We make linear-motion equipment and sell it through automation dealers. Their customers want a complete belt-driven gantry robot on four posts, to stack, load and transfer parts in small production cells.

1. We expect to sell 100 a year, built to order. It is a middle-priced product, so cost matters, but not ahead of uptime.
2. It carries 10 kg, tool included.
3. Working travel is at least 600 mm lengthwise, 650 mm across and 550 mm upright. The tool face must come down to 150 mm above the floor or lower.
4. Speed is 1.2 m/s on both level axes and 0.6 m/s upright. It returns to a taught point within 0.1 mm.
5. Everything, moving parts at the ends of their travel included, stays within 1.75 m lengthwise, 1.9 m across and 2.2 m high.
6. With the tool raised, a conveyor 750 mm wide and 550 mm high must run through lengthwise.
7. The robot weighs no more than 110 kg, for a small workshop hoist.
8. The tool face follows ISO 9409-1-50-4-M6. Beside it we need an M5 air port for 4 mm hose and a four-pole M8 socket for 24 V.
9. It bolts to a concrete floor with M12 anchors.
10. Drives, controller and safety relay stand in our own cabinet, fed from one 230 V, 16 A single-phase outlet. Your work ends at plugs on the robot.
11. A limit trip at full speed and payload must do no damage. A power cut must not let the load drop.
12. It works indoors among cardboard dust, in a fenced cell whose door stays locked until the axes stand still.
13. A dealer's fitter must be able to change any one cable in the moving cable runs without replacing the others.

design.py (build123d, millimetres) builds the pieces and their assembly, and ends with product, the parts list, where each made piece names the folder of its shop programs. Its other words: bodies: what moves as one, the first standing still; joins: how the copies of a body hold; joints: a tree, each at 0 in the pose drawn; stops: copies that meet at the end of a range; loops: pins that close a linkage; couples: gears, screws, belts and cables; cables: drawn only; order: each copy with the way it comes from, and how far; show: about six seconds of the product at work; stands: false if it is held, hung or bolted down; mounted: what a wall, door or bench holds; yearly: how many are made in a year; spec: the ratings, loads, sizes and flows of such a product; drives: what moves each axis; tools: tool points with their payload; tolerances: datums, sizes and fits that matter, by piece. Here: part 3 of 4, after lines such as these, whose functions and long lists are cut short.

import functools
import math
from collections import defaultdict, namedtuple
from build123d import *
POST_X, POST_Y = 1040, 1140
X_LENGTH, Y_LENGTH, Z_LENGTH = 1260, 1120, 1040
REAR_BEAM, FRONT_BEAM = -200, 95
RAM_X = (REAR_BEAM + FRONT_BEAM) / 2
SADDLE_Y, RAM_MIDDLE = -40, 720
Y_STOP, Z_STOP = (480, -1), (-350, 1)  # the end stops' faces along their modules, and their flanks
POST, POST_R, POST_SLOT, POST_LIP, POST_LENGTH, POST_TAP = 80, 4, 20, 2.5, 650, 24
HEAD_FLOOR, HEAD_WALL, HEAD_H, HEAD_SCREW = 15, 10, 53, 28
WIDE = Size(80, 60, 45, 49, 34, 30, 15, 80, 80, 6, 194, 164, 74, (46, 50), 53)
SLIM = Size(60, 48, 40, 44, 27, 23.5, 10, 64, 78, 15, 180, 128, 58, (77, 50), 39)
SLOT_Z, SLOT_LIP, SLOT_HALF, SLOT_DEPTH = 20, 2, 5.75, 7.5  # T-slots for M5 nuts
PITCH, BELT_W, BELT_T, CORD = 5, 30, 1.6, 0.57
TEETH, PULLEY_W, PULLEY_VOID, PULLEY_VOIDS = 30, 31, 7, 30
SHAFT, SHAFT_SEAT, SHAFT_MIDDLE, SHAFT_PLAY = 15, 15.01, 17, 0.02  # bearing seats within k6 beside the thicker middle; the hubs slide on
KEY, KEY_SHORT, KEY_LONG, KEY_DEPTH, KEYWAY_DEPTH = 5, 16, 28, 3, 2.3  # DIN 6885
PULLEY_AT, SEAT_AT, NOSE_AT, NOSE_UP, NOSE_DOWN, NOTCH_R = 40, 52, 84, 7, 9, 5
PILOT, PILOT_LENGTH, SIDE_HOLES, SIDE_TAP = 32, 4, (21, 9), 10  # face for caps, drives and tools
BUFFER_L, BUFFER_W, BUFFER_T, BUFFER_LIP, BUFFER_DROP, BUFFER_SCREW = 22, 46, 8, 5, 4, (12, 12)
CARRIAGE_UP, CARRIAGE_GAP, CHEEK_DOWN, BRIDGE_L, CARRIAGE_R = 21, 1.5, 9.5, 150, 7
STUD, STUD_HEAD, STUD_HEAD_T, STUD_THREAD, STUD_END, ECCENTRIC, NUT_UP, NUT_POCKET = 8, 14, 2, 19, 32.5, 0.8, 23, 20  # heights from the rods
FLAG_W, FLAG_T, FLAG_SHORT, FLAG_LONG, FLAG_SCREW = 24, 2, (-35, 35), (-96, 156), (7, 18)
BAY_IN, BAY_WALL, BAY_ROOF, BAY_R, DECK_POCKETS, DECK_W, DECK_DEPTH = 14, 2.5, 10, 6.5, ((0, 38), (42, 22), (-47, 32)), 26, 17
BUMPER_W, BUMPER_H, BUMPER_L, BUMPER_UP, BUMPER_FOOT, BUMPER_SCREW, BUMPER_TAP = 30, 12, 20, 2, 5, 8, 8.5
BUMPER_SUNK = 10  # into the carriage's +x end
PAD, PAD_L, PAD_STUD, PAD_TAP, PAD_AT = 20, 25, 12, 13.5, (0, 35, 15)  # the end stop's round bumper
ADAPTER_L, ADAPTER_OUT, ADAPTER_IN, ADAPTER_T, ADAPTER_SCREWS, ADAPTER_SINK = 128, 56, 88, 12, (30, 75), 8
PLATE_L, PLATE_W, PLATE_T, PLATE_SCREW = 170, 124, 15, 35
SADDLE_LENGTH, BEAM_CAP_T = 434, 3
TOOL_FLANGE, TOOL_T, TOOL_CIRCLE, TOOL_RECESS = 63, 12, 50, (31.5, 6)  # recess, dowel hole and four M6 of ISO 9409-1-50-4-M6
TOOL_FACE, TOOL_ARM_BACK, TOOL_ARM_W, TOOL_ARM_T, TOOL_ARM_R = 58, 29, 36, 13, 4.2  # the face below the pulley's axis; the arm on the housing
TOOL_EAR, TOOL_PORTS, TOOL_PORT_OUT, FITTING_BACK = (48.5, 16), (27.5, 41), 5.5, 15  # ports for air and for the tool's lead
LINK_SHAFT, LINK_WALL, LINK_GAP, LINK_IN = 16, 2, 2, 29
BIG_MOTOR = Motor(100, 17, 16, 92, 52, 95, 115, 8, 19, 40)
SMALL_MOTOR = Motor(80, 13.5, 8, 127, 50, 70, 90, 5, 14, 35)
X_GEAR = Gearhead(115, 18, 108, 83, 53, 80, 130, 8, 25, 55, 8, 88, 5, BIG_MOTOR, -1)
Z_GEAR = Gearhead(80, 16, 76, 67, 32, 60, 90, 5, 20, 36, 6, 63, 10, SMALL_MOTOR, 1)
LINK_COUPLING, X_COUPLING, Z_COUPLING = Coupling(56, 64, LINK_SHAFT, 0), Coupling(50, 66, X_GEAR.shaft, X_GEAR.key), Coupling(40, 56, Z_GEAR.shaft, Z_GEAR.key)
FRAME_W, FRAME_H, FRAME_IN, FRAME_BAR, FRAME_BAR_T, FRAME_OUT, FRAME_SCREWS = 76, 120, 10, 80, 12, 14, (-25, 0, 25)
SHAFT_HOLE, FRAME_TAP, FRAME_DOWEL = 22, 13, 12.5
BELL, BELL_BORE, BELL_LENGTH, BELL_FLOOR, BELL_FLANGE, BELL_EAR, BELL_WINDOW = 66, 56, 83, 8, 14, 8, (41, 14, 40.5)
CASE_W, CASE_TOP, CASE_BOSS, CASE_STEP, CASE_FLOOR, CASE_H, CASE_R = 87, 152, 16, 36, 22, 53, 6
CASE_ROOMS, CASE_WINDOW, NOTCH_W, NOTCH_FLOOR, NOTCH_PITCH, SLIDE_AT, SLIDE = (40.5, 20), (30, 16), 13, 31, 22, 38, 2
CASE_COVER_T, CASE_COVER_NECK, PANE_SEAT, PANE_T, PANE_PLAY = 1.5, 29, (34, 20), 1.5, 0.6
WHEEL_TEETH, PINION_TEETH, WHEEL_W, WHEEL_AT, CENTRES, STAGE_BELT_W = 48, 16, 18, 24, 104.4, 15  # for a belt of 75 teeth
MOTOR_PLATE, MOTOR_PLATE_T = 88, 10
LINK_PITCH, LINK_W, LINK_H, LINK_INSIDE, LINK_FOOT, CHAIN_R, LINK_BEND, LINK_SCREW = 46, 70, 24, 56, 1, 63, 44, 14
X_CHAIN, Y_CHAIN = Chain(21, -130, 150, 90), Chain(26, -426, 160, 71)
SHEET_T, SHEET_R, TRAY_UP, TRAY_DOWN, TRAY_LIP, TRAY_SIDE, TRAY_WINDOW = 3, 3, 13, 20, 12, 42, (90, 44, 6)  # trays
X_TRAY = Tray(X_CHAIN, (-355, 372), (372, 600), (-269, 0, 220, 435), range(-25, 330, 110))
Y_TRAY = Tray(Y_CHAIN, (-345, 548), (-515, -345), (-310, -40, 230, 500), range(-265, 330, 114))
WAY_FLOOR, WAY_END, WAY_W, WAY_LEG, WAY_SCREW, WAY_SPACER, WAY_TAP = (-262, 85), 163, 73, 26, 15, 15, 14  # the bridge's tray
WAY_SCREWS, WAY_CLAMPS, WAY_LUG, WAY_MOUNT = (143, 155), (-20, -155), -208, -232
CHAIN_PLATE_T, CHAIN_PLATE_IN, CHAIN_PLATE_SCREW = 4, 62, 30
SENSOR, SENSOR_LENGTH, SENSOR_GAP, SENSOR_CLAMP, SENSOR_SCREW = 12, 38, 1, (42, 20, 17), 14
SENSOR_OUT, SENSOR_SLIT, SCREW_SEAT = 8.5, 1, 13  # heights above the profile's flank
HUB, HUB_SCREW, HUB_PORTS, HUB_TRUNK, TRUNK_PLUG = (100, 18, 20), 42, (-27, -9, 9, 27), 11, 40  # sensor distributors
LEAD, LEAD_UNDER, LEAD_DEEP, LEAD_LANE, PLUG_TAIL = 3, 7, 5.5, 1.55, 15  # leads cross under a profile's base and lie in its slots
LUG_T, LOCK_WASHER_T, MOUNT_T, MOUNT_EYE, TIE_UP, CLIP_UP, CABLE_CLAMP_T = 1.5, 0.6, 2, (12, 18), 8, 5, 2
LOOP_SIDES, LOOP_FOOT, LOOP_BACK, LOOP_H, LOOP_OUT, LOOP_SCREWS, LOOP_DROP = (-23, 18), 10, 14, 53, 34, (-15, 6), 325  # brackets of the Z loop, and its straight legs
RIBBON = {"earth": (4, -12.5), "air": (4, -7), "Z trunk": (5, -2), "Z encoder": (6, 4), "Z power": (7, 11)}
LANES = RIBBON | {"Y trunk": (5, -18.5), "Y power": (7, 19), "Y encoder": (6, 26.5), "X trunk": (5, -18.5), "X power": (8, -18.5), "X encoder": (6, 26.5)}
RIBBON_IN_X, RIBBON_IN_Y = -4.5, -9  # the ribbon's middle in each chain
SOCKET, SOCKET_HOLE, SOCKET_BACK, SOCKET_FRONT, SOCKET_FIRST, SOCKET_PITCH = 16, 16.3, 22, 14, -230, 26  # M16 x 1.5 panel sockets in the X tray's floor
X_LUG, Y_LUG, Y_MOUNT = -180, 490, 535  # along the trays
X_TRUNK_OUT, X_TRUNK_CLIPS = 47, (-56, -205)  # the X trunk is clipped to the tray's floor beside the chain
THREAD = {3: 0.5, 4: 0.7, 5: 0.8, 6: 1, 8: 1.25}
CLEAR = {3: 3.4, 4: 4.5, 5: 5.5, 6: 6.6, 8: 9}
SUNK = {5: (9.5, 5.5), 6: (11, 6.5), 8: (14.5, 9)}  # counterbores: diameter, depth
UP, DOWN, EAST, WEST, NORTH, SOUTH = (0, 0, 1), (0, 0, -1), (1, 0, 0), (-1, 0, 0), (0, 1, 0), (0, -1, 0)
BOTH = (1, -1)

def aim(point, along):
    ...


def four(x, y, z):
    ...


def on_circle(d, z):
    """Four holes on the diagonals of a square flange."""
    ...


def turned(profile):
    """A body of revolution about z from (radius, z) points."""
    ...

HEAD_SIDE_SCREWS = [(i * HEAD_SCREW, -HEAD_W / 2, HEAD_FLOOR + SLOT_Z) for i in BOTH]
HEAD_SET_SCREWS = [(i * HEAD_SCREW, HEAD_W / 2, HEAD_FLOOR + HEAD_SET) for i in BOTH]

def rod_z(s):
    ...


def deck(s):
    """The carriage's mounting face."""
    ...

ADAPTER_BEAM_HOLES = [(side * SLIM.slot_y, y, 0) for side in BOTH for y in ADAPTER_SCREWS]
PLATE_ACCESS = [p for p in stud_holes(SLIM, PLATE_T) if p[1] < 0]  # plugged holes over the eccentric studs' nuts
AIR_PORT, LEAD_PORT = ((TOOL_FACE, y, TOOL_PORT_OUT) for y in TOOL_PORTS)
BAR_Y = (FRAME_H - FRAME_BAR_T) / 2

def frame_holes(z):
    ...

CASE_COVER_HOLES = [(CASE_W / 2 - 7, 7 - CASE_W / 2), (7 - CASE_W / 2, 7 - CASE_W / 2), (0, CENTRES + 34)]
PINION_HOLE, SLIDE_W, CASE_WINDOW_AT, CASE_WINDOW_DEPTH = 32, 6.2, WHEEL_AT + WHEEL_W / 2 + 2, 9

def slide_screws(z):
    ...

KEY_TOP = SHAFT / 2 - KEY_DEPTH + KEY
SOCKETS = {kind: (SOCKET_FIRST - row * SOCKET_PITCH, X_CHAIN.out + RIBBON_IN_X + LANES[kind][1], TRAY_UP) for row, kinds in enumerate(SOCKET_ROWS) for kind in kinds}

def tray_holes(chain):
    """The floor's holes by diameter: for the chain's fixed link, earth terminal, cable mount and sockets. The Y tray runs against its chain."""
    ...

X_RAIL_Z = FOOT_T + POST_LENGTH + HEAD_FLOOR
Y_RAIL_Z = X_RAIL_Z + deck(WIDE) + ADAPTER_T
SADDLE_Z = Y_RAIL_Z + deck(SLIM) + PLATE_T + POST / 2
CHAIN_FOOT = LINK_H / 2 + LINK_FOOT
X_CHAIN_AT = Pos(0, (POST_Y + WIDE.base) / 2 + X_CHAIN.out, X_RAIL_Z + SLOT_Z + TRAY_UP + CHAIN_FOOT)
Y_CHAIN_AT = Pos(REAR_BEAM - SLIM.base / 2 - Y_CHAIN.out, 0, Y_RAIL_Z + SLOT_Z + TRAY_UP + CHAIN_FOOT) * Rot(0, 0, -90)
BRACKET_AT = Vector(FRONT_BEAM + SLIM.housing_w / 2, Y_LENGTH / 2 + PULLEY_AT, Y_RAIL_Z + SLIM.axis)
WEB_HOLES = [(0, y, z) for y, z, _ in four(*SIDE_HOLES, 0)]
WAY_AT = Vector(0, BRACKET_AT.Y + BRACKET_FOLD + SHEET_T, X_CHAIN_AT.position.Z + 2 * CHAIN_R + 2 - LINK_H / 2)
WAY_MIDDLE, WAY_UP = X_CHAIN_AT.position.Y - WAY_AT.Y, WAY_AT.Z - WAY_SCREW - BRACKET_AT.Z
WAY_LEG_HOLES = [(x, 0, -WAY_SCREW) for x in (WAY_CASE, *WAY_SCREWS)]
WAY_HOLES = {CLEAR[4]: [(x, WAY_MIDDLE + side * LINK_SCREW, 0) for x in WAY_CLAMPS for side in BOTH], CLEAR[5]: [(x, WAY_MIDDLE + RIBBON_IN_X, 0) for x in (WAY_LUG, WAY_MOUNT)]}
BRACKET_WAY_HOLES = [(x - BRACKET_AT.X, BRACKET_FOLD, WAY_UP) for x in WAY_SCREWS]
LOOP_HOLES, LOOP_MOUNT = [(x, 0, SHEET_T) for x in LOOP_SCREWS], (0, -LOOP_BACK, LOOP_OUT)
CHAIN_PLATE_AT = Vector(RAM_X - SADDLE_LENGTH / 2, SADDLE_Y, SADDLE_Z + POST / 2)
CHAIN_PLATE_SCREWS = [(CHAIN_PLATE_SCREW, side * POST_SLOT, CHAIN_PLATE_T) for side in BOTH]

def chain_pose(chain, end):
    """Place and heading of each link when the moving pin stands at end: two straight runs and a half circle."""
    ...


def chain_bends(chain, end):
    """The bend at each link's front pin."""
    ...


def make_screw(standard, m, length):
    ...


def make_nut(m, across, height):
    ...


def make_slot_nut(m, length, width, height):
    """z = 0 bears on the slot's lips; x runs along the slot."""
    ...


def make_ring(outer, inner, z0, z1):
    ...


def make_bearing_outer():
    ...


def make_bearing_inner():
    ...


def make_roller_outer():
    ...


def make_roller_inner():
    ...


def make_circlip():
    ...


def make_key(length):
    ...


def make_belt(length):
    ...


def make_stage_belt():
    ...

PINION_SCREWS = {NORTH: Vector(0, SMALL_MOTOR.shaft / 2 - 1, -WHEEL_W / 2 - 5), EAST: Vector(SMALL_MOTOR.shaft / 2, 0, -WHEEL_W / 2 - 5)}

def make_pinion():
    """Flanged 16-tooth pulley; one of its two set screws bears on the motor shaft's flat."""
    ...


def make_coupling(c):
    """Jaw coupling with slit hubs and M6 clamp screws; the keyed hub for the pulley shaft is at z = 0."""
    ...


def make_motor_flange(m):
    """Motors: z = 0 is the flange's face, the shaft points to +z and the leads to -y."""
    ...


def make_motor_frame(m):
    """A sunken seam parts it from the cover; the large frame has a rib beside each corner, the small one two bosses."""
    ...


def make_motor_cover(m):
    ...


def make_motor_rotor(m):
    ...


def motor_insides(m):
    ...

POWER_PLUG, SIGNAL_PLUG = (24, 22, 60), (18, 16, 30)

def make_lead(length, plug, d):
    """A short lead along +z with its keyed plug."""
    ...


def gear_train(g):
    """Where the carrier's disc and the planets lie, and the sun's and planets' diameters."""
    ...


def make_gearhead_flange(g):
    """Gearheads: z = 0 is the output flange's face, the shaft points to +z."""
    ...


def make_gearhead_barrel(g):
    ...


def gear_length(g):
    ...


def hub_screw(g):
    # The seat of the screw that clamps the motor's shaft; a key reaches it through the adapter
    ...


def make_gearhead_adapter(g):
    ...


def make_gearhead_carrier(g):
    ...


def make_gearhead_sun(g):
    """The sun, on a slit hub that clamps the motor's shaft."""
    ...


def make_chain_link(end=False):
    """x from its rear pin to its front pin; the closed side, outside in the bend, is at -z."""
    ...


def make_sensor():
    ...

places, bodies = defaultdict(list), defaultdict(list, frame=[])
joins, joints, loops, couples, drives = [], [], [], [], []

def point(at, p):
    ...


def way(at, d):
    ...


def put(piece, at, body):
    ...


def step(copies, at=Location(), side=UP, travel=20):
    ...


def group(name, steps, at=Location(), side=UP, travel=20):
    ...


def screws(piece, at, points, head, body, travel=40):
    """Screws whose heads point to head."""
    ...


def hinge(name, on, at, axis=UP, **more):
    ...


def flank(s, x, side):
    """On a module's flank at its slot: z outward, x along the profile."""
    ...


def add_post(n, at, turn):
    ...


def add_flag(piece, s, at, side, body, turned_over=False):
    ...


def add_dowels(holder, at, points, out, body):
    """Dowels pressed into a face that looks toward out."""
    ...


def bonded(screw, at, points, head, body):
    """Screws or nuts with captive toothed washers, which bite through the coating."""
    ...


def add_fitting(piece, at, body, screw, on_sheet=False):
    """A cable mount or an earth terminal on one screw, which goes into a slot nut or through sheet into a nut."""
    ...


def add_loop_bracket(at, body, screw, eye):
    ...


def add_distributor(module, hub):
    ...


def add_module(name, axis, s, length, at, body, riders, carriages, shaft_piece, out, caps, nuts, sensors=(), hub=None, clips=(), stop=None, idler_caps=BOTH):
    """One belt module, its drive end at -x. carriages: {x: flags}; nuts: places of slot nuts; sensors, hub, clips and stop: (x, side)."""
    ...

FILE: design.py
def drive_shaft(axis, module, body, sense):
    """The hinge of an axis's drive pulleys, which turn once for each 150 mm of travel."""
    hinge(f"{axis} shaft", body, module["at"] * Pos(*(module["at"].inverse() * module["drive"]["axle"]).position), (0, sense, 0))
    couples.append({"follows": f"{axis} shaft", "drive": axis, "ratio": 360 / (TEETH * PITCH), "between": [module["drive"]["pulley"], module["carriages"][0]], "belt": module["belt"]})


def add_link(axis, through, stub):
    """Couplings and link shaft from the driven module to its twin."""
    start = Pos(0, 0, through["size"].housing_w / 2 + LINK_GAP)
    first, second, turning = through["drive"]["axle"] * Rot(0, 180, 0), stub["drive"]["axle"], f"{axis} shaft"
    ends = [put("Link coupling", at * start, turning) for at in (first, second)]
    link = put(f"{axis} link shaft", first * Pos(0, 0, (second.position - first.position).length / 2), turning)
    joins.extend([[ends[0], through["drive"]["shaft"], "clamp"], [ends[1], stub["drive"]["shaft"], "clamp"], *[[end, link, "clamp"] for end in ends]])
    return [*group(f"{axis} driven module", through["steps"]), step(ends[0], first, UP, 40), step(link, first, UP, 40), step(ends[1], first, UP, 40),
            *group(f"{axis} twin module", stub["steps"], first, UP, 40)]


LEADS = {  # where each lead leaves the motor (along it), its length, plug and cable diameter
    "X": {"power": (-26, 50, POWER_PLUG, 8), "encoder": (-135, 40, SIGNAL_PLUG, 6)},
    "Y": {"power": (-26, 140, POWER_PLUG, 7), "encoder": (-150, 55, SIGNAL_PLUG, 6)},
    "Z": {"power": (-174, 100, POWER_PLUG, 7), "encoder": (-45, 64, SIGNAL_PLUG, 6)}}
plugs = {}


def add_motor(axis, m, at, body):
    """Returns the frame's and rotor's names and all the copies of the unit."""
    fixed = [put(f"{axis} motor {part}", at, body) for part in ("frame", "flange", "cover", "stator", "encoder", *["brake"] * (axis == "Z"))]
    fixed += [put(f"{axis} motor bearing", at * Pos(0, 0, z), body) for z in (-m.flange - 10, -m.flange - m.frame)]
    for kind, (z, length, plug, _) in LEADS[axis].items():
        root = at * Pos(0, -m.size / 2, z) * Rot(90, 0, 0)
        fixed.append(put(f"{axis} {kind} lead", root, body))
        plugs[axis, kind] = [body, point(root, (0, 0, length + plug[2])), way(root, UP)]
    rotor = put(f"{axis} motor rotor", at, f"{axis} rotor")
    hinge(f"{axis} rotor", body, at)
    return fixed[0], rotor, [*fixed, rotor]


def add_gear_motor(axis, g, at, body, coupling, sense):
    """Returns the gearhead's copies, the steps that add its motor, and the motor's two halves."""
    front, disc, back, sun, planet = gear_train(g)
    unit = [put(f"{axis} gearhead {part}", at, body) for part in ("flange", "barrel", "adapter")]
    unit += [put(f"{axis} gearhead bearing", at * Pos(0, 0, z), body) for z in (front + 1, -g.flange - 12)]
    carrier, pinion = put(f"{axis} gearhead carrier", at, f"{axis} shaft"), put(f"{axis} gearhead sun", at, f"{axis} rotor")
    unit += [carrier, pinion, *[put(f"{axis} gearhead planet", at * Rot(0, 0, angle) * Pos((sun + planet) / 2, 0, back), f"{axis} shaft") for angle in (0, 120, 240)]]
    motor_at = at * Pos(0, 0, -gear_length(g)) * Rot(0, 0, 90 * (axis == "Z"))
    stator, rotor, motor = add_motor(axis, g.motor, motor_at, body)
    joins.extend([[coupling, carrier, "clamp"], [pinion, rotor, "clamp"]])
    couples.append({"follows": f"{axis} rotor", "drive": f"{axis} shaft", "ratio": sense * g.ratio, "between": [pinion, carrier], "unit": True})
    screw = "Screw M8x30" if g.motor.screw == 8 else "Screw M5x20"
    return unit, [step(motor, motor_at, DOWN, 60), screws("Screw M4x12", at, [hub_screw(g)], (g.access, 0, 0), f"{axis} rotor", 70), screws(screw, motor_at, on_circle(g.motor.circle, -g.motor.flange), DOWN, body, 200)], [stator, rotor]


def add_chain(axis, chain, at, fixed, towing):
    """Returns the steps for the towed end and for the rest, and each link's body and place. Each link hinges on the one that tows it."""
    pins, headings = chain_pose(chain, chain.end)
    bends, last = chain_bends(chain, chain.end), chain.links - 1
    links = [(fixed if k == 0 else towing if k == last else f"{axis} link {k}", at * Pos(u, 0, z) * Rot(0, -headings[k], 0)) for k, (u, z) in enumerate(pins)]
    for k in range(last - 1, 0, -1):
        hinge(links[k][0], *links[k + 1], NORTH, range=[-bends[k] - 0.5, LINK_BEND - bends[k]], limp=True)
    loops.append({"between": [links[1][0], fixed], "at": point(links[1][1], (0, 0, 0)), "axis": way(at, NORTH)})
    holes, ends = [(LINK_PITCH / 2, side * LINK_SCREW, 2 - LINK_H / 2) for side in BOTH], []
    for (body, here), sheet, turn in ((links[0], SHEET_T, 0), (links[-1], CHAIN_PLATE_T if axis == "Y" else SHEET_T, 180)):
        clamp = put("Cable clamp", here * Pos(LINK_PITCH / 2, 0, 2 - LINK_H / 2) * Rot(0, 0, turn), body)
        screw = "Button screw M4x12" if sheet == SHEET_T else "Button screw M4x14"
        ends.append([step(put("Chain end", here, body), here, UP, 30), step(clamp, here, UP, 30), screws(screw, here * Pos(0, 0, CABLE_CLAMP_T), holes, UP, body, 35),
                     screws("Nut M4", here * Pos(0, 0, -2 - LINK_FOOT - sheet), holes, DOWN, body, 15)])
    return ends[1], ends[0] + [{"put": [put("Chain link", here, body)], "in_place": "opened"} for body, here in links[1:-1]], links


# ---------------------------------------------------------------- frame and X axis
order = []
for n, (i, j, turn) in enumerate(((1, 1, 0), (-1, 1, 90), (-1, -1, 180), (1, -1, 270)), 1):
    order += add_post(n, Pos(i * POST_X / 2, j * POST_Y / 2, 0), turn)

# The ranges run from stop to stop. Each limit sensor leaves its axis at least 10 ms to react, and the way that it needs to brake from full speed, with payload, at peak force:
#        works within    limits switch at    stops at       needs
#   X    -274 to 390     -276 and 391        -330 and 445   38 (74 kg with the rotor, 1.2 m/s, 1,400 N)
#   Y    -270 to 447     -272 and 449        -325 and 500   30 (35 kg, 1.2 m/s, 850 N)
#   Z    0 to 612        -8 and 622          -30 and 635     7 (35 kg, 0.6 m/s, 1,200 N less the weight)
X_FREE, Y_FREE, Z_FREE = (length / 2 - BUFFER_LIP - BUMPER_L - BRIDGE_L / 2 for length in (X_LENGTH, Y_LENGTH, Z_LENGTH))
X_RANGE = [-X_FREE - REAR_BEAM, X_FREE + BUMPER_SUNK - FRONT_BEAM]
Y_RANGE = [PAD_L + SLIM.carriage_l / 2 - Y_STOP[0] - SADDLE_Y, Y_FREE - SADDLE_Y]
Z_RANGE = [PAD_L + SLIM.carriage_l / 2 + Z_STOP[0] + SADDLE_Z - RAM_MIDDLE, Z_FREE + BUMPER_SUNK + SADDLE_Z - RAM_MIDDLE]
joints += [{"name": "X", "type": "slide", "on": "frame", "moves": "bridge", "at": [RAM_X, POST_Y / 2, X_RAIL_Z + rod_z(WIDE)], "axis": EAST, "range": X_RANGE},
           {"name": "Y", "type": "slide", "on": "bridge", "moves": "saddle", "at": [REAR_BEAM, SADDLE_Y, Y_RAIL_Z + rod_z(SLIM)], "axis": NORTH, "range": Y_RANGE},
           {"name": "Z", "type": "slide", "on": "saddle", "moves": "ram", "at": [RAM_X, SADDLE_Y - POST / 2 - PLATE_T - deck(SLIM) + rod_z(SLIM), SADDLE_Z], "axis": UP, "range": Z_RANGE}]

X_SENSORS, X_HUB, X_CLIPS = [(-337, 1), (582, 1), (370, 1)], (-165, 1), [(x, 1) for x in (-280, -80, 100, 280, 440)]  # two limits and home
head_nuts = [flank(WIDE, i * POST_X / 2 + k * HEAD_SCREW, -1) for i in BOTH for k in BOTH]
far = add_module("far X", "X", WIDE, X_LENGTH, Pos(0, POST_Y / 2, X_RAIL_Z), "frame", "bridge", {REAR_BEAM: {}, FRONT_BEAM: {}}, "Through shaft", 1, [],
                 head_nuts + [flank(WIDE, x, 1) for x in X_TRAY.tabs], X_SENSORS, X_HUB, X_CLIPS)
near = add_module("near X", "X", WIDE, X_LENGTH, Pos(0, -POST_Y / 2, X_RAIL_Z), "frame", "bridge", {REAR_BEAM: {}, FRONT_BEAM: {}}, "Stub shaft", 1, [-1], head_nuts)
drive_shaft("X", far, "frame", 1)
order += group("X axis", add_link("X", far, near), travel=60)
for head_at in places["Post head"]:
    order += [screws("Screw M5x12", head_at * Pos(0, 5, 0), HEAD_SIDE_SCREWS, SOUTH, "frame"), screws("Set screw M6x10", head_at, HEAD_SET_SCREWS, NORTH, "frame")]

face = far["drive"]["axle"] * Pos(0, 0, WIDE.housing_w / 2)
outer = face * Pos(0, 0, FRAME_IN + FRAME_BAR)
x_coupling = put("X coupling", face * Pos(0, 0, FRAME_IN + LINK_GAP), "X shaft")
joins.append([x_coupling, far["drive"]["shaft"], "clamp"])
unit, motor_steps, x_motor = add_gear_motor("X", X_GEAR, outer * Pos(0, 0, FRAME_OUT) * Rot(0, 180, 0), "frame", x_coupling, -1)
bars = []
for side in BOTH:
    here = face * Pos(0, side * BAR_Y, FRAME_IN)
    frame_bar = put("Frame bar", here, "frame")
    pinned = [add_dowels(frame_bar, here, [(FRAME_DOWEL, 0, z)], out, "frame") for z, out in ((0, DOWN), (FRAME_BAR, UP))]
    bars += group(frame_bar.lower(), [{"put": [frame_bar]}, *pinned], face, DOWN)
order += [step(put("Frame plate", face, "frame"), face, UP, 50), screws("Screw M5x12", face, four(*SIDE_HOLES, FRAME_IN - 5), UP, "frame"), step(x_coupling, face, UP, 40),
          *group("X gear", [{"put": [put("Gearhead plate", outer, "frame")]}, *bars,
                            screws("Screw M5x20", outer, frame_holes(FRAME_OUT - SUNK[5][1]), UP, "frame"), step(unit, face, UP, 70),
                            screws("Screw M8x30", outer, on_circle(X_GEAR.circle, 0), DOWN, "frame")], face, UP, 100),
          screws("Screw M5x20", face, frame_holes(0), DOWN, "frame"), *motor_steps]

# ---------------------------------------------------------------- bridge and Y axis
Y_SENSORS, Y_HUB = [(468, 1), (-480, 1), (-444, -1)], (-280, -1)  # limit and home
Y_CLIPS = [(-400, 1), *[(x, -1) for x in (-370, -180, 10, 200, 390)]]
base_nuts = [Pos(end * (POST_Y / 2 - y), side * SLIM.slot_y, 0) * Rot(180, 0, 0) for end in BOTH for side in BOTH for y in ADAPTER_SCREWS]
rear = add_module("rear Y", "Y", SLIM, Y_LENGTH, Pos(REAR_BEAM, 0, Y_RAIL_Z) * Rot(0, 0, -90), "bridge", "saddle", {-SADDLE_Y: {}}, "Through shaft", -1, [],
                  base_nuts + [flank(SLIM, -x, -1) for x in Y_TRAY.tabs], stop=Y_STOP)
front = add_module("front Y", "Y", SLIM, Y_LENGTH, Pos(FRONT_BEAM, 0, Y_RAIL_Z) * Rot(0, 0, -90), "bridge", "saddle", {-SADDLE_Y: {1: "Long flag", -1: "Short flag"}}, "Stub shaft", -1, [],
                   base_nuts, Y_SENSORS, Y_HUB, Y_CLIPS, Y_STOP)
front["steps"] += add_distributor(front, Y_HUB)
drive_shaft("Y", rear, "bridge", -1)
TRUNK_X, TRUNK_CLIPS = 40, (608, 495)  # the Y trunk is held down on the adapter, clear of the coupling
adapters = []
for module, x in ((rear, REAR_BEAM), (front, FRONT_BEAM)):
    for side in BOTH:
        adapters.append(here := Pos(x, side * POST_Y / 2, Y_RAIL_Z - ADAPTER_T) * Rot(0, 0, 90 + 90 * side))
        adapter = put("Beam adapter", here, "bridge")
        module["steps"] += [step(adapter, here, DOWN), screws("Screw M5x12", here * Pos(0, 0, 7), ADAPTER_BEAM_HOLES, DOWN, "bridge")]
        if module is front and side > 0:
            module["steps"].append(step([put("Cable clip", Pos(TRUNK_X, y, Y_RAIL_Z) * Rot(0, 0, 90), "bridge") for y in TRUNK_CLIPS]))
            joins.extend([clip, adapter, "glue"] for clip in module["steps"][-1]["put"])
order += group("Y axis", add_link("Y", rear, front), travel=60)
order += [screws("Screw M6x20", here, four(*WIDE.mount, -BAY_ROOF), DOWN, "bridge", 100) for here in adapters]
order += add_flag("Long flag", WIDE, far["at"] * Pos(FRONT_BEAM, 0, 0), 1, "bridge", turned_over=True) + add_distributor(far, X_HUB)

case_at = rear["drive"]["axle"] * Pos(0, 0, SLIM.housing_w / 2) * Rot(0, 0, 180)
plate_at = case_at * Pos(0, CENTRES, CASE_BOSS - MOTOR_PLATE_T)
stage_at = case_at * Pos(0, 0, WHEEL_AT + WHEEL_W / 2)
wheel_at = stage_at * Rot(0, 0, -90)
*y_motor, unit = add_motor("Y", SMALL_MOTOR, plate_at * Rot(0, 0, -90), "bridge")
pinion_at = stage_at * Pos(0, CENTRES, 0) * Rot(0, 0, -90)
wheel, pinion = put("Wheel", wheel_at, "Y shaft"), put("Pinion", pinion_at, "Y rotor")
stage_belt, case = put("Stage belt", stage_at, "bridge"), put("Reducer case", case_at, "bridge")

pane = put("Window pane", case_at * Plane.YZ.offset(CASE_W / 2 - PANE_T).location * Pos(0, CASE_WINDOW_AT, 0), "bridge")
joins.append([pane, case, "glue"])
couples.append({"follows": "Y rotor", "drive": "Y shaft", "between": [pinion, wheel], "belt": stage_belt})
order += [*group("Y case", [{"put": [case]}, step(pane, case_at, EAST)], case_at, UP, 60), screws("Screw M5x25", case_at, four(*SIDE_HOLES, CASE_FLOOR - SUNK[5][1]), UP, "bridge", 70),
          *group("Y wheel", [{"put": [wheel]}, screws("Set screw M4x10", wheel_at, [(KEY_TOP + 10, 0, 0)], EAST, "Y shaft")], case_at, UP, 50)]
order += [*group("Y motor", [{"put": unit}, step(put("Motor plate", plate_at, "bridge"), plate_at, UP, 50),
                             screws("Screw M5x16", plate_at, on_circle(SMALL_MOTOR.circle, -SMALL_MOTOR.flange), DOWN, "bridge", 200), step(pinion, plate_at, UP, 40),
                             *[screws("Set screw M5x6", pinion_at, [tip + Vector(out) * 6], out, "Y rotor") for out, tip in PINION_SCREWS.items()]], case_at, DOWN, 50),
          screws("Washer M5", case_at, slide_screws(NOTCH_FLOOR), UP, "bridge", 30), screws("Screw M5x25", case_at, slide_screws(NOTCH_FLOOR + 1), UP, "bridge", 55),
          {"put": [stage_belt], "in_place": "threaded"},  # endless: it is slipped over both wheels before the motor is slid tight
          step(put("Reducer cover", case_at * Pos(0, 0, CASE_H), "bridge"), case_at),
          screws("Button screw M4x8", case_at, [(x, y, CASE_H + CASE_COVER_T) for x, y in CASE_COVER_HOLES], UP, "bridge")]

# ---------------------------------------------------------------- saddle and Z axis
ram_at = Plane(origin=(RAM_X, SADDLE_Y - POST / 2 - PLATE_T - deck(SLIM), RAM_MIDDLE), x_dir=DOWN, z_dir=NORTH).location
plates = [at * Pos(x, 0, deck(SLIM)) for at, x in ((rear["at"], -SADDLE_Y), (front["at"], -SADDLE_Y), (ram_at, RAM_MIDDLE - SADDLE_Z))]
chain_plate_at = Pos(CHAIN_PLATE_AT)
LOOP_X = RAM_X - SLIM.base / 2 - LOOP_OUT
SADDLE_MOUNT, SADDLE_LUG = -235, -185  # on the beam's back
saddle_mount, saddle_lug = (Plane(origin=(x, SADDLE_Y + POST / 2, SADDLE_Z + POST_SLOT), x_dir=WEST, z_dir=NORTH).location for x in (SADDLE_MOUNT, SADDLE_LUG))
saddle_bracket = Plane(origin=(LOOP_X, SADDLE_Y + POST_SLOT, SADDLE_Z - POST / 2), x_dir=WEST, z_dir=DOWN).location
beam_nuts = [put("Slot nut M8", here * Pos(x, y, PLATE_T + POST_LIP) * Rot(180, 0, 90), "saddle") for here in plates for x, y, _ in four(POST_SLOT, PLATE_SCREW, 0)]
beam_nuts += [put("Slot nut M8", chain_plate_at * Pos(x, y, -POST_LIP), "saddle") for x, y, _ in CHAIN_PLATE_SCREWS]
beam_nuts += [put("Wide slot nut M5", here * Pos(0, 0, -POST_LIP), "saddle") for here in (saddle_mount, saddle_lug, *[saddle_bracket * Pos(x, 0, 0) for x, _, _ in LOOP_HOLES])]
saddle = [{"put": [put("Saddle beam", Pos(RAM_X - SADDLE_LENGTH / 2, SADDLE_Y, SADDLE_Z) * Rot(0, 90, 0), "saddle")]}, step(beam_nuts, side=EAST, travel=SADDLE_LENGTH)]
for here in plates:
    plate, hole_plugs = put("Saddle plate", here, "saddle"), screws("Hole plug", here, PLATE_ACCESS, UP, "saddle", 20)
    joins.extend([plug, plate, "press"] for plug in hole_plugs["put"])
    saddle += [step(plate, here, DOWN), screws("Screw M8x16", here, four(POST_SLOT, PLATE_SCREW, SUNK[8][1]), DOWN, "saddle"), hole_plugs]
for end in BOTH:
    cap = put("Beam cap", Plane(origin=(RAM_X + end * SADDLE_LENGTH / 2, SADDLE_Y, SADDLE_Z), x_dir=NORTH, z_dir=(end, 0, 0)).location, "saddle")
    joins.append([cap, saddle[0]["put"][0], "press"])
    saddle.append(step(cap, side=(end, 0, 0)))
saddle += [*add_fitting("Cable mount", saddle_mount, "saddle", "Button screw M5x12"), *add_fitting("Earth lug", saddle_lug, "saddle", "Button screw M5x12")]
order += group("saddle", saddle, travel=100)
plate_screws = four(*SLIM.mount, PLATE_T - SUNK[6][1])
order += [screws("Screw M6x20", here, plate_screws, UP, "saddle") for here in plates[:2]]

Z_SENSORS = [(452, -1), (-248, -1)]  # the two limits; Z homes on the first, at the top of its stroke
Z_HUB, Z_LUG, Z_BRACKETS, Z_CLIPS = (-295, 1), -178, (-130, -450), [(-200, -1), *[(x, side) for x in (-40, 170, 380) for side in BOTH]]
z_module = add_module("Z", "Z", SLIM, Z_LENGTH, ram_at, "ram", "saddle", {RAM_MIDDLE - SADDLE_Z: {-1: "Short flag"}}, "Drive shaft", 1, [-1],
                      [flank(SLIM, x, 1) for x in (Z_LUG, *[x + screw for x in Z_BRACKETS for screw in LOOP_SCREWS])], Z_SENSORS, Z_HUB, Z_CLIPS, Z_STOP, [-1])
z_module["steps"] += add_distributor(z_module, Z_HUB)
drive_shaft("Z", z_module, "ram", 1)
tool_at = z_module["idler"]["axle"] * Pos(0, 0, SLIM.housing_w / 2)
tool_plate, tool_top = put("Tool plate", tool_at, "ram"), tool_at * Pos(-TOOL_T, 0, 0)
z_module["steps"] += [*group("tool flange", [{"put": [tool_plate]}, screws("Tool socket", tool_top, [LEAD_PORT], WEST, "ram", 15), screws("Air fitting", tool_top, [AIR_PORT], WEST, "ram", 15)], tool_at),
                      screws("Screw M5x16", tool_at, four(*SIDE_HOLES, TOOL_ARM_T - SUNK[5][1]), UP, "ram"), *add_fitting("Earth lug", ram_at * flank(SLIM, Z_LUG, 1) * Rot(0, 0, 180), "ram", "Button screw M5x8")]
for x in Z_BRACKETS:
    z_module["steps"] += add_loop_bracket(ram_at * flank(SLIM, x, 1), "ram", "Button screw M5x10", EAST)
order += [{"group": "Z axis", "steps": z_module["steps"]}, {"put": ["@Z axis"], "path": [[0, -40, 0], [0, 0, 900]]}, screws("Screw M6x20", plates[2], plate_screws, UP, "saddle", 180),
          *add_loop_bracket(saddle_bracket, "saddle", "Button screw M5x12", UP)]

bell_at = z_module["drive"]["axle"] * Pos(0, 0, SLIM.housing_w / 2)
z_coupling = put("Z coupling", bell_at * Pos(0, 0, BELL_FLOOR + 8), "Z shaft")
joins.append([z_coupling, z_module["drive"]["shaft"], "clamp"])
unit, motor_steps, z_motor = add_gear_motor("Z", Z_GEAR, bell_at * Pos(0, 0, BELL_LENGTH) * Rot(0, 180, 0), "ram", z_coupling, -1)
order += [step(put("Bell", bell_at, "ram"), bell_at, UP, 40), screws("Screw M5x16", bell_at, four(*SIDE_HOLES, BELL_FLOOR), UP, "ram", 100), step(z_coupling, bell_at, UP, 80),
          step(unit, bell_at, UP, 50)]
for x, y, z in on_circle(Z_GEAR.circle, BELL_LENGTH - BELL_FLANGE):  # the two over the housing take an angled key
    order.append({"put": [put("Screw M5x25", bell_at * aim((x, y, z), DOWN), "ram")], "path": [way(bell_at, (0, 0, -30)), way(bell_at, (0, 3 * y, 0))]})
order += motor_steps
UNDER_MOTOR = bell_at.position.Z - Z_GEAR.size / 2
MOTOR_RUNS, MOTOR_CLIPS = {"Z power": (70, 58), "Z encoder": (36, 74)}, (-266, -435)  # the two cables run clipped under gearhead and motor
for x, kinds, holder in zip(MOTOR_CLIPS, (MOTOR_RUNS, ["Z power"]), ("Z gearhead adapter-1", "Z motor cover-1")):
    order.append(step([put("Cable clip", Pos(x, ram_at.position.Y + MOTOR_RUNS[kind][1], UNDER_MOTOR) * Rot(180, 0, 0), "ram") for kind in kinds], side=DOWN))
    joins.extend([clip, holder, "glue"] for clip in order[-1]["put"])

# ---------------------------------------------------------------- trays and chains
x_tray = far["at"] * Pos(0, WIDE.base / 2, SLOT_Z)
y_tray = rear["at"] * Rot(0, 0, 180) * Pos(0, SLIM.base / 2, SLOT_Z)
bracket_at, bridge_tray = Pos(BRACKET_AT), Pos(WAY_AT)
x_towed, x_steps, x_links = add_chain("X", X_CHAIN, X_CHAIN_AT, "frame", "bridge")
y_towed, y_steps, y_links = add_chain("Y", Y_CHAIN, Y_CHAIN_AT, "bridge", "saddle")
order += [step(put("Chain bracket", bracket_at, "bridge"), side=EAST), screws("Button screw M5x10", bracket_at * Pos(SHEET_T, 0, 0), WEB_HOLES, EAST, "bridge"), *x_towed,
          step(put("Chain plate", chain_plate_at, "saddle")), screws("Button screw M8x16", chain_plate_at, CHAIN_PLATE_SCREWS, UP, "saddle"), *y_towed]


def add_tray(piece, at, body, places_on_floor):
    """A tray with its earth terminal and, at a second place, a cable mount."""
    steps = [{"put": [put(piece, at, body)]}]
    for p, fitting, screw in zip(places_on_floor, ("Earth lug", "Cable mount"), ("Button screw M5x12", "Button screw M5x10")):
        steps += add_fitting(fitting, at * Pos(p) * Rot(0, 0, 180), body, screw, True)
    return steps


panel = add_tray("X tray", x_tray, "frame", tray_holes(X_CHAIN)[CLEAR[5]])
panel += [step([put("Air union" if kind == "air" else "Power socket" if "power" in kind else "Signal socket", x_tray * Pos(p), "frame") for kind, p in SOCKETS.items()]),
          screws("Socket nut", x_tray * Pos(0, 0, -SHEET_T), SOCKETS.values(), DOWN, "frame", 15),
          step([put("Cable clip", x_tray * Pos(x, X_TRUNK_OUT, TRAY_UP), "frame") for x in X_TRUNK_CLIPS])]
joins.extend([clip, panel[0]["put"][0], "glue"] for clip in panel[-1]["put"])
order += [*group("X cable way", panel, x_tray, NORTH, 80), *bonded("Button screw M5x10", x_tray, [(x, SHEET_T, 0) for x in X_TRAY.tabs], NORTH, "frame"),
          *group("Y cable way", add_tray("Y tray", y_tray, "bridge", tray_holes(Y_CHAIN)[CLEAR[5]]), y_tray, NORTH, 80),
          *bonded("Button screw M5x10", y_tray, [(x, SHEET_T, 0) for x in Y_TRAY.tabs], NORTH, "bridge")]
cross_way = add_tray("Bridge tray", bridge_tray, "bridge", WAY_HOLES[CLEAR[5]])
for x in WAY_CLAMPS:
    here, holes = bridge_tray * Pos(x, WAY_MIDDLE, 0), [(0, side * LINK_SCREW, 0) for side in BOTH]
    cross_way += [step(put("Cable clamp", here, "bridge")), screws("Button screw M4x12", here * Pos(0, 0, CABLE_CLAMP_T), holes, UP, "bridge"), screws("Nut M4", here * Pos(0, 0, -SHEET_T), holes, DOWN, "bridge")]
order += [*group("bridge cable way", cross_way, side=NORTH, travel=90), *bonded("Button screw M5x12", bracket_at, BRACKET_WAY_HOLES, SOUTH, "bridge"),
          *bonded("Nut M5", bridge_tray * Pos(0, SHEET_T, 0), WAY_LEG_HOLES[1:], NORTH, "bridge"), step(put("Spacer", bridge_tray * aim(WAY_LEG_HOLES[0], SOUTH), "bridge"), side=WEST, travel=60),
          screws("Screw M5x30", bridge_tray * Pos(0, SHEET_T, 0), WAY_LEG_HOLES[:1], NORTH, "bridge", 90), *x_steps, *y_steps]

# ================================================================ cables
# The drives, controller, 24 V supply and safety relay stand in a cabinet. Its cables plug from below into the keyed sockets in the X tray's floor;
# each socket is moulded onto its cable, so a chain cable is changed by itself
#   X power    X drive, 3 x 230 V, 4.2 A (12.6 A peak), 4 x 1.5 mm2 with earth, screened: socket to the X motor's power plug
#   Y power    Y drive, 3 x 230 V, 3 A (9 A peak), 4 x 0.75 mm2 with earth, screened: X chain and bridge tray to the Y motor's power plug
#   Z power    Z drive, 2.6 A (7.8 A peak), the same, with a pair for the brake (24 V, 0.4 A, from the drive's brake output): both chains and the Z loop
#   Encoders   5 V, 0.2 A and a serial pair from each drive, screened: beside that motor's power cable, to its encoder plug
#   Sensors    24 V, 0.2 A from the cabinet's supply, eight PNP inputs of the controller: a distributor on each axis, each with a trunk of 8 x 0.25 mm2
#   Tool       24 V, 1 A, an output and an input from the Z distributor to the M8 socket in the tool plate; air, 6 bar, by a 4 mm hose to the M5 port beside it
#   Earth      4 mm2 from the cabinet to the X tray's terminal, and on unbroken through those on bridge tray, Y tray, saddle beam and ram;
#              toothed washers and serrated slot nuts carry it from the trays into rail, beam and chain bracket
#   Overload   each motor's thermal protector reports over its encoder cable; each drive has a breaker and limits the current
#   Stop       stop button and door start a category 1 stop (SS1): the drives brake at peak force, within 65 ms, and after 0.2 s the safety relay opens
#              both safe-torque-off channels and the brake's 24 V. A limit sensor brakes its axis alike; a drive that trips or loses power shorts its motor's windings
#   Guard      belts, shafts and couplings run open, so the robot stands in a fenced cell whose door stays locked until the axes stand still
cables = []
PALE, DARK = "#e4e4e4 plastic", "black rubber"
SHEATHS = defaultdict(lambda: PALE, earth="#9ab520 plastic", air=DARK)
BEND, THIN_BEND, LEAD_BEND = 26, 16, 10  # radii for the motors' cables, for trunks, hose and earth wire, and for leads


def cable(d, finish, *stops):
    """Each stop is (body, point, heading)."""
    through = [[body, list(p), [round(v, 4) for v in heading]] for body, p, heading in stops]
    cables.append({"d": d, "finish": finish, "through": through[:1] + [b for a, b in zip(through, through[1:]) if math.dist(a[1], b[1]) > 0.01]})


def laid(body, radius, *corners, at=Location()):
    """The stops of straight runs from corner to corner, joined by bends of one radius."""
    corners = [Vector(p) for p in corners]
    ways = [(b - a).normalized() for a, b in zip(corners, corners[1:])]
    stops = [(corners[0], ways[0])]
    for corner, before, after in zip(corners[1:], ways, ways[1:]):
        half = math.radians(before.get_angle(after)) / 2
        reach, rise = radius * math.tan(half), radius / math.cos(half) - radius
        middle = [(corner + (after - before).normalized() * rise, (before + after).normalized())] if half > math.pi / 8 else []
        stops += [(corner - before * reach, before), *middle, (corner + after * reach, after)]
    return [(body, point(at, p), way(at, heading)) for p, heading in [*stops, (corners[-1], ways[-1])]]


def inside(links, lane):
    ends = (links[0], -10), *((link, LINK_PITCH / 2) for link in links), (links[-1], LINK_PITCH + 14)
    return [(body, point(at, (x, lane, 0)), way(at, EAST)) for (body, at), x in ends]


def x_chain_run(kind):
    """From its socket, over the sockets before it, and through the X chain. The earth wire starts at its terminal."""
    run = inside(x_links, RIBBON_IN_X + LANES[kind][1])
    x, y, z = run[0][1]
    floor = z - CHAIN_FOOT
    if kind == "earth":
        return laid("frame", THIN_BEND, (X_LUG - 6, y, floor + TIE_UP), (X_LUG + 10, y, floor + TIE_UP), (x - 4, y, z), (x, y, z)) + run
    start, over = SOCKETS[kind][0], floor + SOCKET_BACK + BEND
    return laid("frame", BEND, (start, y, floor + SOCKET_BACK), (start, y, over), (x - 42, y, over), (x - 16, y, z), (x, y, z)) + run


def in_slot(start, end, y):
    """Corners of a lead that dips into a base slot after start, and comes out of it before end."""
    on = math.copysign(1, end - start)
    ramp = ((0, -LEAD_UNDER), (20, -LEAD_UNDER), (44, LEAD_DEEP))
    return [(start + on * run, y, z) for run, z in ramp] + [(end - on * run, y, z) for run, z in ramp[::-1]]


def plug_tail(s, hub, port):
    x, side = hub
    return x + side * HUB_PORTS[port], side * (s.base / 2 + SENSOR_OUT - PLUG_TAIL), -LEAD_UNDER


def sensor_lead(module, sensor, hub, port, y, slotted=True):
    """From a sensor's tail under the profile, along the base slot at y, to its plug."""
    s, (x, side) = module["size"], sensor
    out, end = side * (s.base / 2 + SENSOR_OUT), plug_tail(s, hub, port)
    run = [(x, out, -LEAD_UNDER), *(in_slot(x, end[0], y) if slotted else [(end[0], y, -LEAD_UNDER)])]
    if s is WIDE:  # a post head leaves no room for the ramp
        run[:4] = [(x, out, LEAD_DEEP - 2 * LEAD_BEND), (x, y, LEAD_DEEP - 2 * LEAD_BEND), (x, y, LEAD_DEEP)]
    cable(LEAD, DARK, *laid(module["body"], LEAD_BEND, (x, out, rod_z(s) - CHEEK_DOWN - FLAG_T - SENSOR_GAP - SENSOR_LENGTH), *run, end, at=module["at"]))


# X motor and X sensors
for kind in ("power", "encoder"):
    (x, y, z), (x1, y1, z1) = point(x_tray * Pos(0, 0, SOCKET_BACK), SOCKETS[f"X {kind}"]), plugs["X", kind][1]
    cable(LANES[f"X {kind}"][0], PALE, *laid("frame", BEND, (x, y, z), (x, y, z + BEND), (-390, y, z + BEND), (x1 + 70, y1 - 40, z1 - 35), (x1, y1, z1 - 35), (x1, y1, z1)))
for port, (sensor, lane) in enumerate(zip(X_SENSORS, (0, -LEAD_LANE, LEAD_LANE))):
    sensor_lead(far, sensor, X_HUB, port, WIDE.slot_y + lane)
(x, y, z), x1, low = SOCKETS["X trunk"], X_HUB[0] + HUB[0] / 2 + TRUNK_PLUG, TRAY_UP + CLIP_UP
over, down = z + SOCKET_BACK + THIN_BEND, x + 2 * THIN_BEND
cable(LANES["X trunk"][0], DARK, *laid("frame", THIN_BEND, (x, y, z + SOCKET_BACK), (x, y, over), (down, X_TRUNK_OUT + 3, over), (down, X_TRUNK_OUT, low), (x1 + 48, X_TRUNK_OUT, low),
                                       (x1 + 48, HUB_TRUNK, low), (x1 + 21, HUB_TRUNK, low), (x1 + 10, HUB_TRUNK, 0), (x1, HUB_TRUNK, 0), at=x_tray))

# Y motor and Y sensors
for kind in ("power", "encoder"):
    run = x_chain_run(f"Y {kind}")
    (x, y, z), (x1, y1, z1) = run[-1][1], plugs["Y", kind][1]
    cable(LANES[f"Y {kind}"][0], PALE, *run, *laid("bridge", BEND, (x, y, z), (x1, y, z), (x1, max(y1, y + BEND) + 30, z), (x1, max(y1, y + BEND) + 30, z1), (x1, y1, z1)))
run = x_chain_run("Y trunk")
(x, y, z), (x1, y1, z1), low = run[-1][1], point(front["hub"], (HUB[0] / 2 + TRUNK_PLUG, 0, HUB_TRUNK)), Y_RAIL_Z + CLIP_UP
cable(LANES["Y trunk"][0], PALE, *run, *laid("bridge", THIN_BEND, (x, y, z), (TRUNK_X, y, z), (TRUNK_X, y - 2 * THIN_BEND, z), (TRUNK_X, y - 2 * THIN_BEND, low), (TRUNK_X, y1 + 60, low), (x1, y1 + 12, z1), (x1, y1, z1)))
for port, (sensor, side) in enumerate(zip(Y_SENSORS, (-1, 1, -1))):
    sensor_lead(front, sensor, Y_HUB, port, side * SLIM.slot_y)


def on_ram(p):
    return tuple((ram_at.inverse() * Pos(*p)).position)


def ram_run(kind, x, y, z):
    """Corners on the ram, in its module's coordinates, from the eye of the lower loop bracket."""
    if kind == "earth":
        out, up = SLIM.base / 2 + TIE_UP, SLOT_Z - RIBBON[kind][1]
        return [(x - 14, y, z), (Z_LUG + 12, out, up), (Z_LUG - 6, out, up)]
    if kind == "air":
        x1, y1, z1 = on_ram(point(tool_top * Pos(-FITTING_BACK, 0, 0), AIR_PORT))
        return [(x - 23, y, z), (x - 23, y, -LEAD_UNDER), *in_slot(x - 23, 465, SLIM.slot_y), (490, y1, -LEAD_UNDER), (530, y1, z1), (x1, y1, z1)]
    if kind == "Z trunk":
        x1, y1, z1 = on_ram(point(z_module["hub"], (HUB[0] / 2 + TRUNK_PLUG, 0, HUB_TRUNK)))
        return [(x1 + 46, y, z), (x1 + 7, y1, z1), (x1, y1, z1)]
    x1, y1, z1 = on_ram(plugs[tuple(kind.split())][1])
    (turn, behind), under = MOTOR_RUNS[kind], RAM_MIDDLE - UNDER_MOTOR + CLIP_UP
    return [(under, y, z), (under, y + turn, behind), (under, y1 + 42, behind), (x1 + 30, y1 + 42, z1 + 36), (x1 + 30, y1, z1), (x1, y1, z1)]


for kind, (d, lane) in RIBBON.items():
    x_run, y_run = x_chain_run(kind), inside(y_links, RIBBON_IN_Y - lane)
    (x0, y0, z0), (x, y1, z1), (_, y2, z2) = x_run[-1][1], y_run[0][1], y_run[-1][1]
    high, low, (_, back, up) = WAY_AT.Z + TIE_UP, z1 - CHAIN_FOOT + TIE_UP, point(saddle_mount, (0, -lane, TIE_UP))
    hang, y3, z3 = point(saddle_bracket, (lane, TIE_UP - LOOP_BACK, LOOP_OUT + MOUNT_EYE[1]))
    eye = (Z_BRACKETS[0] + MOUNT_EYE[1], SLIM.base / 2 + LOOP_OUT + lane, SLOT_Z + LOOP_BACK - TIE_UP)
    y4 = point(ram_at, eye)[1]
    bottom = z3 - LOOP_DROP - (y3 - y4) / 2
    cable(d, SHEATHS[kind], *x_run, *laid("bridge", BEND, (x0, y0, z0), (WAY_LUG + 32, y0, z0), (WAY_LUG + 10, y0, high), (x, y0, high),
                                          (x, Y_MOUNT + 100, high), (x, Y_MOUNT + 25, low), (x, Y_LUG - 14, low), (x, y1 + 8, z1), (x, y1, z1)), *y_run,
          *laid("saddle", BEND, (x, y2, z2), (x, y2 + 12, z2), (x, back - 36, up), (x, back, up), (hang, back, up), (hang, back, z3 + 46), (hang, y3, z3 + 31), (hang, y3, z3)),
          *laid("saddle", (y3 - y4) / 2, (hang, y3, z3), (hang, y3, bottom), (hang, y4, bottom), (hang, y4, z3 - LOOP_DROP)),
          *laid("ram", BEND if kind in MOTOR_RUNS else THIN_BEND, eye, *ram_run(kind, *eye), at=ram_at))

# Z sensors and the tool's lead
sensor_lead(z_module, Z_SENSORS[0], Z_HUB, 0, -SLIM.slot_y - LEAD_LANE)
sensor_lead(z_module, Z_SENSORS[1], Z_HUB, 2, SLIM.slot_y, slotted=False)
end, (x1, y1, z1) = plug_tail(SLIM, Z_HUB, 1), on_ram(point(tool_top * Pos(-FITTING_BACK, 0, 0), LEAD_PORT))
cable(LEAD, DARK, *laid("ram", LEAD_BEND, end, *in_slot(end[0], 500, LEAD_LANE - SLIM.slot_y), (540, y1, -LEAD_UNDER), (570, y1, z1), (x1, y1, z1), at=ram_at))


# ================================================================ the work cycle
def traverse(start, goal, seconds):
    """A straight move in X and Y, in steps of half a link at most, with the chains rolling along."""
    count = math.ceil(max(abs(b - a) for a, b in zip(start, goal)) * 2 / LINK_PITCH)
    clock = [math.acos(1 - 2 * k / count) / math.pi * seconds for k in range(count + 1)]
    moves = []
    for k in range(1, count + 1):
        x, y = (a + (b - a) * k / count for a, b in zip(start, goal))
        move = {"X": round(x, 3), "Y": round(y, 3)}
        for axis, chain, shift in (("X", X_CHAIN, x), ("Y", Y_CHAIN, -y)):
            bends = zip(chain_bends(chain, chain.end + shift), chain_bends(chain, chain.end))
            move |= {f"{axis} link {n}": round(now - drawn, 3) for n, (now, drawn) in enumerate(bends) if 1 < n < chain.links - 2}
        moves.append({"move": move, "seconds": round(clock[k] - clock[k - 1], 3), "steady": True})
    return moves


HOME, PICK, PLACE = (0, 0), (-260, 340), (240, -180)
show = [{"move": {"Z": 400}, "seconds": 0.8}, *traverse(HOME, PICK, 0.8), {"move": {"Z": 20}, "seconds": 0.8}, {"move": {"Z": 560}, "seconds": 1},
        *traverse(PICK, PLACE, 1.1), {"move": {"Z": 100}, "seconds": 0.9}, {"move": {"Z": 300}, "seconds": 0.5}, *traverse(PLACE, HOME, 0.6), {"move": {"Z": 0}, "seconds": 0.6}]

# ================================================================ parts list
GOLD, BLACK, NAVY, RED, SILVER, GREY = (f"#{colour} anodised aluminium" for colour in ("b39a35", "1b1b1b", "17173f", "d01212", "dcdcdc", "8f8f8f"))
WHITE_PAINT, BLACK_PAINT = "#dcdcdc paint", "#1b1b1b paint"
AL, PROFILE, SHEET = "aluminium 6061-T6", "aluminium 6063-T6", "aluminium 5052-H32"
pieces, shapes = {}, {}


def made(name, material, finish, folder=None, **more):
    folder = folder or name.lower().replace(" ", "_")
    pieces[name], shapes[name] = {"folder": folder, "material": material, "finish": finish, **more}, globals()[f"make_{folder}"]


def bought(name, title, shape, *sizes, **more):
    pieces[name], shapes[name] = {"bought": title, **more}, functools.partial(shape, *sizes)


def threaded(male, d, pitch, start, along, depth):
    return {"male": male, "d": d, "pitch": pitch, "from": list(start), "to": list(Vector(start) + Vector(along) * depth)}


def female(m, points, along, depth):
    return [threaded(False, m, THREAD[m], p, along, depth) for p in points]


for name, material, finish in (
        ("Foot", AL, WHITE_PAINT), ("Gusset", SHEET, WHITE_PAINT), ("Post", PROFILE, SILVER), ("Saddle beam", PROFILE, SILVER), ("Post head", AL, BLACK),
        ("X rod", "hardened shaft steel", "chrome"), ("Y rod", "hardened shaft steel", "chrome"), ("Z rod", "hardened shaft steel", "chrome"),
        ("X link shaft", "stainless steel 304", "stainless steel"), ("Y link shaft", "stainless steel 304", "stainless steel"),
        ("Wide housing", AL, BLACK), ("Slim housing", AL, NAVY), ("Inspection plug", "silicone", "#e01414 plastic"), ("Buffer", "TPU", "#0a8cf0 plastic"),
        ("Pulley", PROFILE, "aluminium"), ("Idler shaft", "alloy steel 42CrMo4", "blackened steel"), ("Stub shaft", "alloy steel 42CrMo4", "blackened steel"), ("Through shaft", "alloy steel 42CrMo4", "blackened steel"),
        ("Drive shaft", "alloy steel 42CrMo4", "blackened steel"), ("End stop", AL, BLACK), ("Window pane", "acrylic", "clear"),
        ("Wide carriage", AL, BLACK), ("Slim carriage", AL, BLACK), ("Roller cover", SHEET, "#f01010 anodised aluminium"), ("Belt clamp", AL, BLACK), ("Wiper", "felt", "grey felt"),
        ("Short flag", "steel DC01", "blackened steel"), ("Long flag", "steel DC01", "blackened steel"), ("Sensor clamp", AL, RED),
        ("Beam adapter", AL, GREY), ("Saddle plate", AL, SILVER), ("Tool plate", AL, NAVY),
        ("Frame plate", AL, BLACK), ("Frame bar", AL, BLACK), ("Gearhead plate", AL, BLACK), ("Bell", AL, "#a80c0c anodised aluminium"),
        ("Reducer case", AL, RED), ("Reducer cover", SHEET, RED), ("Motor plate", AL, SILVER), ("Wheel", AL, "aluminium"),
        ("X tray", SHEET, SILVER), ("Y tray", SHEET, SILVER), ("Chain bracket", "structural steel S355", "#b5a893 paint"), ("Chain plate", SHEET, SILVER),
        ("Bridge tray", SHEET, SILVER), ("Loop bracket", SHEET, BLACK)):
    made(name, material, finish)
for axis in "XYZ":
    made(f"{axis} profile", PROFILE, GOLD, set=True)
made("Green cap", AL, "#12916a anodised aluminium", "bearing_cap")
made("Blue cap", AL, "#62d6d6 anodised aluminium", "bearing_cap")
for name, x in (("Plain stud", 0), ("Eccentric stud", ECCENTRIC)):
    made(name, "alloy steel 42CrMo4", "blackened steel", threads=[{"male": True, "d": STUD, "pitch": THREAD[STUD], "from": [x, 0, STUD_END], "to": [x, 0, STUD_THREAD]}])

for name in [n for n in places if "crew M" in n]:
    kind, size = name.rsplit(" M", 1)
    standard = {"Screw": "ISO4762", "Button screw": "ISO7380", "Countersunk screw": "ISO10642", "Set screw": "ISO4026"}[kind]
    bought(name, f"{standard} M{size}", make_screw, standard, *map(int, size.split("x")))
bought("Nut M8", "ISO4032 M8", make_nut, 8, 13, 6.8)
bought("Nut M5", "ISO4032 M5", make_nut, 5, 8, 4.7)
bought("Nut M4", "ISO4032 M4", make_nut, 4, 7, 3.2)
bought("Washer M5", "ISO7089 M5", make_ring, 10, 5.3, 0, 1)
bought("Toothed washer", "toothed lock washer DIN 6797 A 5.3", make_ring, 10, 5.3, 0, LOCK_WASHER_T, material="spring steel", finish="zinc steel", grams=0.2)
bought("Dowel", "ISO2338 6x16", lambda: turned([(0, 0), (2.4, 0), (3, 0.6), (3, 15.4), (2.4, 16), (0, 16)]))
STEEL = {"material": "steel", "finish": "zinc steel"}
bought("Slot nut M5", "serrated T-slot nut M5 for a 6 mm slot", make_slot_nut, 5, 14, 11, 4.5, grams=4, threads=female(5, [(0, 0, 0)], DOWN, 4.5), **STEEL)
bought("Slot nut M8", "T-slot nut M8 for an 8 mm slot", make_slot_nut, 8, 20, 14, 6.5, grams=11, threads=female(8, [(0, 0, 0)], DOWN, 6.5), **STEEL)
bought("Wide slot nut M5", "serrated T-slot nut M5 for an 8 mm slot", make_slot_nut, 5, 20, 14, 6.5, grams=12, threads=female(5, [(0, 0, 0)], DOWN, 6.5), **STEEL)
bought("Spacer", f"spacer sleeve 10 x 5.3 x {WAY_SPACER}", make_ring, 10, 5.3, 0, WAY_SPACER, material="aluminium", finish="aluminium", grams=2.3)
for name, length in (("Key", KEY_SHORT), ("Long key", KEY_LONG)):
    bought(name, f"parallel key DIN 6885 A {KEY}x{KEY}x{length}", make_key, length, material="steel", grams=round(0.19 * length, 1))
bought("Circlip", "circlip DIN 471 15x1", make_circlip, material="spring steel", finish="blackened steel", grams=0.7, flexible=True)
for name, shape, grams in (("Bearing outer ring", make_bearing_outer, 12), ("Bearing inner ring", make_bearing_inner, 6)):
    bought(name, "sealed flanged ball bearing F6902-2RS C3 15x28x7", shape, material="steel", grams=grams)
for name, shape, grams in (("Roller", make_roller_outer, 34), ("Roller inner ring", make_roller_inner, 16)):
    bought(name, "sealed U-groove track roller, double-row ball bearing 10x30x14 for a 10 mm rod", shape, material="steel", grams=grams)
for axis, length in (("X", X_LENGTH), ("Y", Y_LENGTH), ("Z", Z_LENGTH)):
    around = 2 * (length + 2 * PULLEY_AT) + TEETH * PITCH
    bought(f"{axis} belt", f"steel-corded polyurethane timing belt 5M-30, {around} long", make_belt, length, material="TPU", finish="black rubber", grams=round(0.12 * around))
bought("Stage belt", "high-torque timing belt 375-5M-15", make_stage_belt, material="rubber", finish="black rubber", grams=22)
bought("Pinion", "flanged timing pulley 16-5M-15, bore 14", make_pinion, material="steel", grams=45,
       threads=[thread for out, tip in PINION_SCREWS.items() for thread in female(5, [tip + out], out, 5)])

for name, c, finish, grams in (("Link coupling", LINK_COUPLING, "#6a66ee paint", 330), ("X coupling", X_COUPLING, "#2ee62e paint", 260), ("Z coupling", Z_COUPLING, "#9aa820 paint", 130)):
    bought(name, f"backlash-free jaw coupling with clamp hubs, {c.d} x {c.length}, bores {SHAFT} and {c.bore}", make_coupling, c, material="aluminium", finish=finish, grams=grams)
for axis, m, title, grams in (("X", BIG_MOTOR, "750 W 2.39 Nm", 3000), ("Y", SMALL_MOTOR, "750 W 2.39 Nm, medium inertia 1.8 kg cm2", 2700), ("Z", SMALL_MOTOR, "400 W 1.27 Nm with 24 V 2.5 Nm spring-applied brake", 1900)):
    title = f"{axis} brushless servo motor 230 V {title}, 3000 rpm, with thermal protector and 17-bit absolute encoder"
    for part, shape, finish, share in (("flange", make_motor_flange, WHITE_PAINT, 0.07), ("frame", make_motor_frame, "#12c812 paint" if axis == "X" else "#cfcfcf paint", 0.2),
                                       ("cover", make_motor_cover, WHITE_PAINT, 0.06), ("rotor", make_motor_rotor, "steel", 0.22)):
        bought(f"{axis} motor {part}", title, shape, m, material="steel" if part == "rotor" else "aluminium", finish=finish, grams=round(share * grams))
    for part, finish, share in (("stator", "copper", 0.34), ("bearing", "steel", 0.02), ("encoder", "#1d6b34 plastic", 0.03), *[("brake", "blackened steel", 0.25)] * (axis == "Z")):
        bought(f"{axis} motor {part}", title, lambda m, part: motor_insides(m)[part], m, part, material="steel", finish=finish, grams=round(share * grams))
    for kind, (_, length, plug, d) in LEADS[axis].items():
        bought(f"{axis} {kind} lead", title, make_lead, length, plug, d, material="PVC", finish="#ececec plastic", grams=round(0.02 * grams))
for axis, g, grams, finish in (("X", X_GEAR, 5200, "#e2e2e2 paint"), ("Z", Z_GEAR, 2000, "#6f6f6f paint")):
    title = f"planetary gearbox {g.size} frame, {g.ratio}:1, with a clamp hub for a {g.motor.shaft} shaft"
    front_of, disc, back, sun, planet = gear_train(g)
    for part, shape, sizes, look, share, more in (
            ("flange", make_gearhead_flange, [g], BLACK_PAINT, 0.11, {"threads": female(g.screw, on_circle(g.circle, 0), DOWN, g.flange)}),
            ("barrel", make_gearhead_barrel, [g], finish, 0.36, {}),
            ("adapter", make_gearhead_adapter, [g], BLACK_PAINT, 0.17, {"threads": female(g.motor.screw, on_circle(g.motor.circle, -gear_length(g)), UP, 20)}),
            ("bearing", make_ring, [g.pilot - 14, g.shaft + 0.06, 0, 12], "steel", 0.04, {}), ("carrier", make_gearhead_carrier, [g], "steel", 0.17, {}),
            ("sun", make_gearhead_sun, [g], "steel", 0.05, {"threads": female(4, [(0, *hub_screw(g)[1:])], (-g.access, 0, 0), 12)}),
            ("planet", make_ring, [planet - 0.2, 10, 0, disc - back - 0.5], "brass", 0.02, {})):
        bought(f"{axis} gearhead {part}", title, shape, *sizes, material="steel", finish=look, grams=round(share * grams), **more)
for name, end in (("Chain link", False), ("Chain end", True)):
    bought(name, "energy chain 20 x 56, pitch 46, R63, with bars that open", make_chain_link, end, material="PA6-GF30", finish="#e6e6e6 plastic", grams=28)
bought("Sensor", "inductive proximity sensor M12, PNP normally closed, 24 V, 2 mm", make_sensor, material="brass", finish="chrome", grams=20)
NYLON = {"material": "PA6", "finish": "black plastic"}
BRASS = {"material": "brass", "finish": "chrome"}
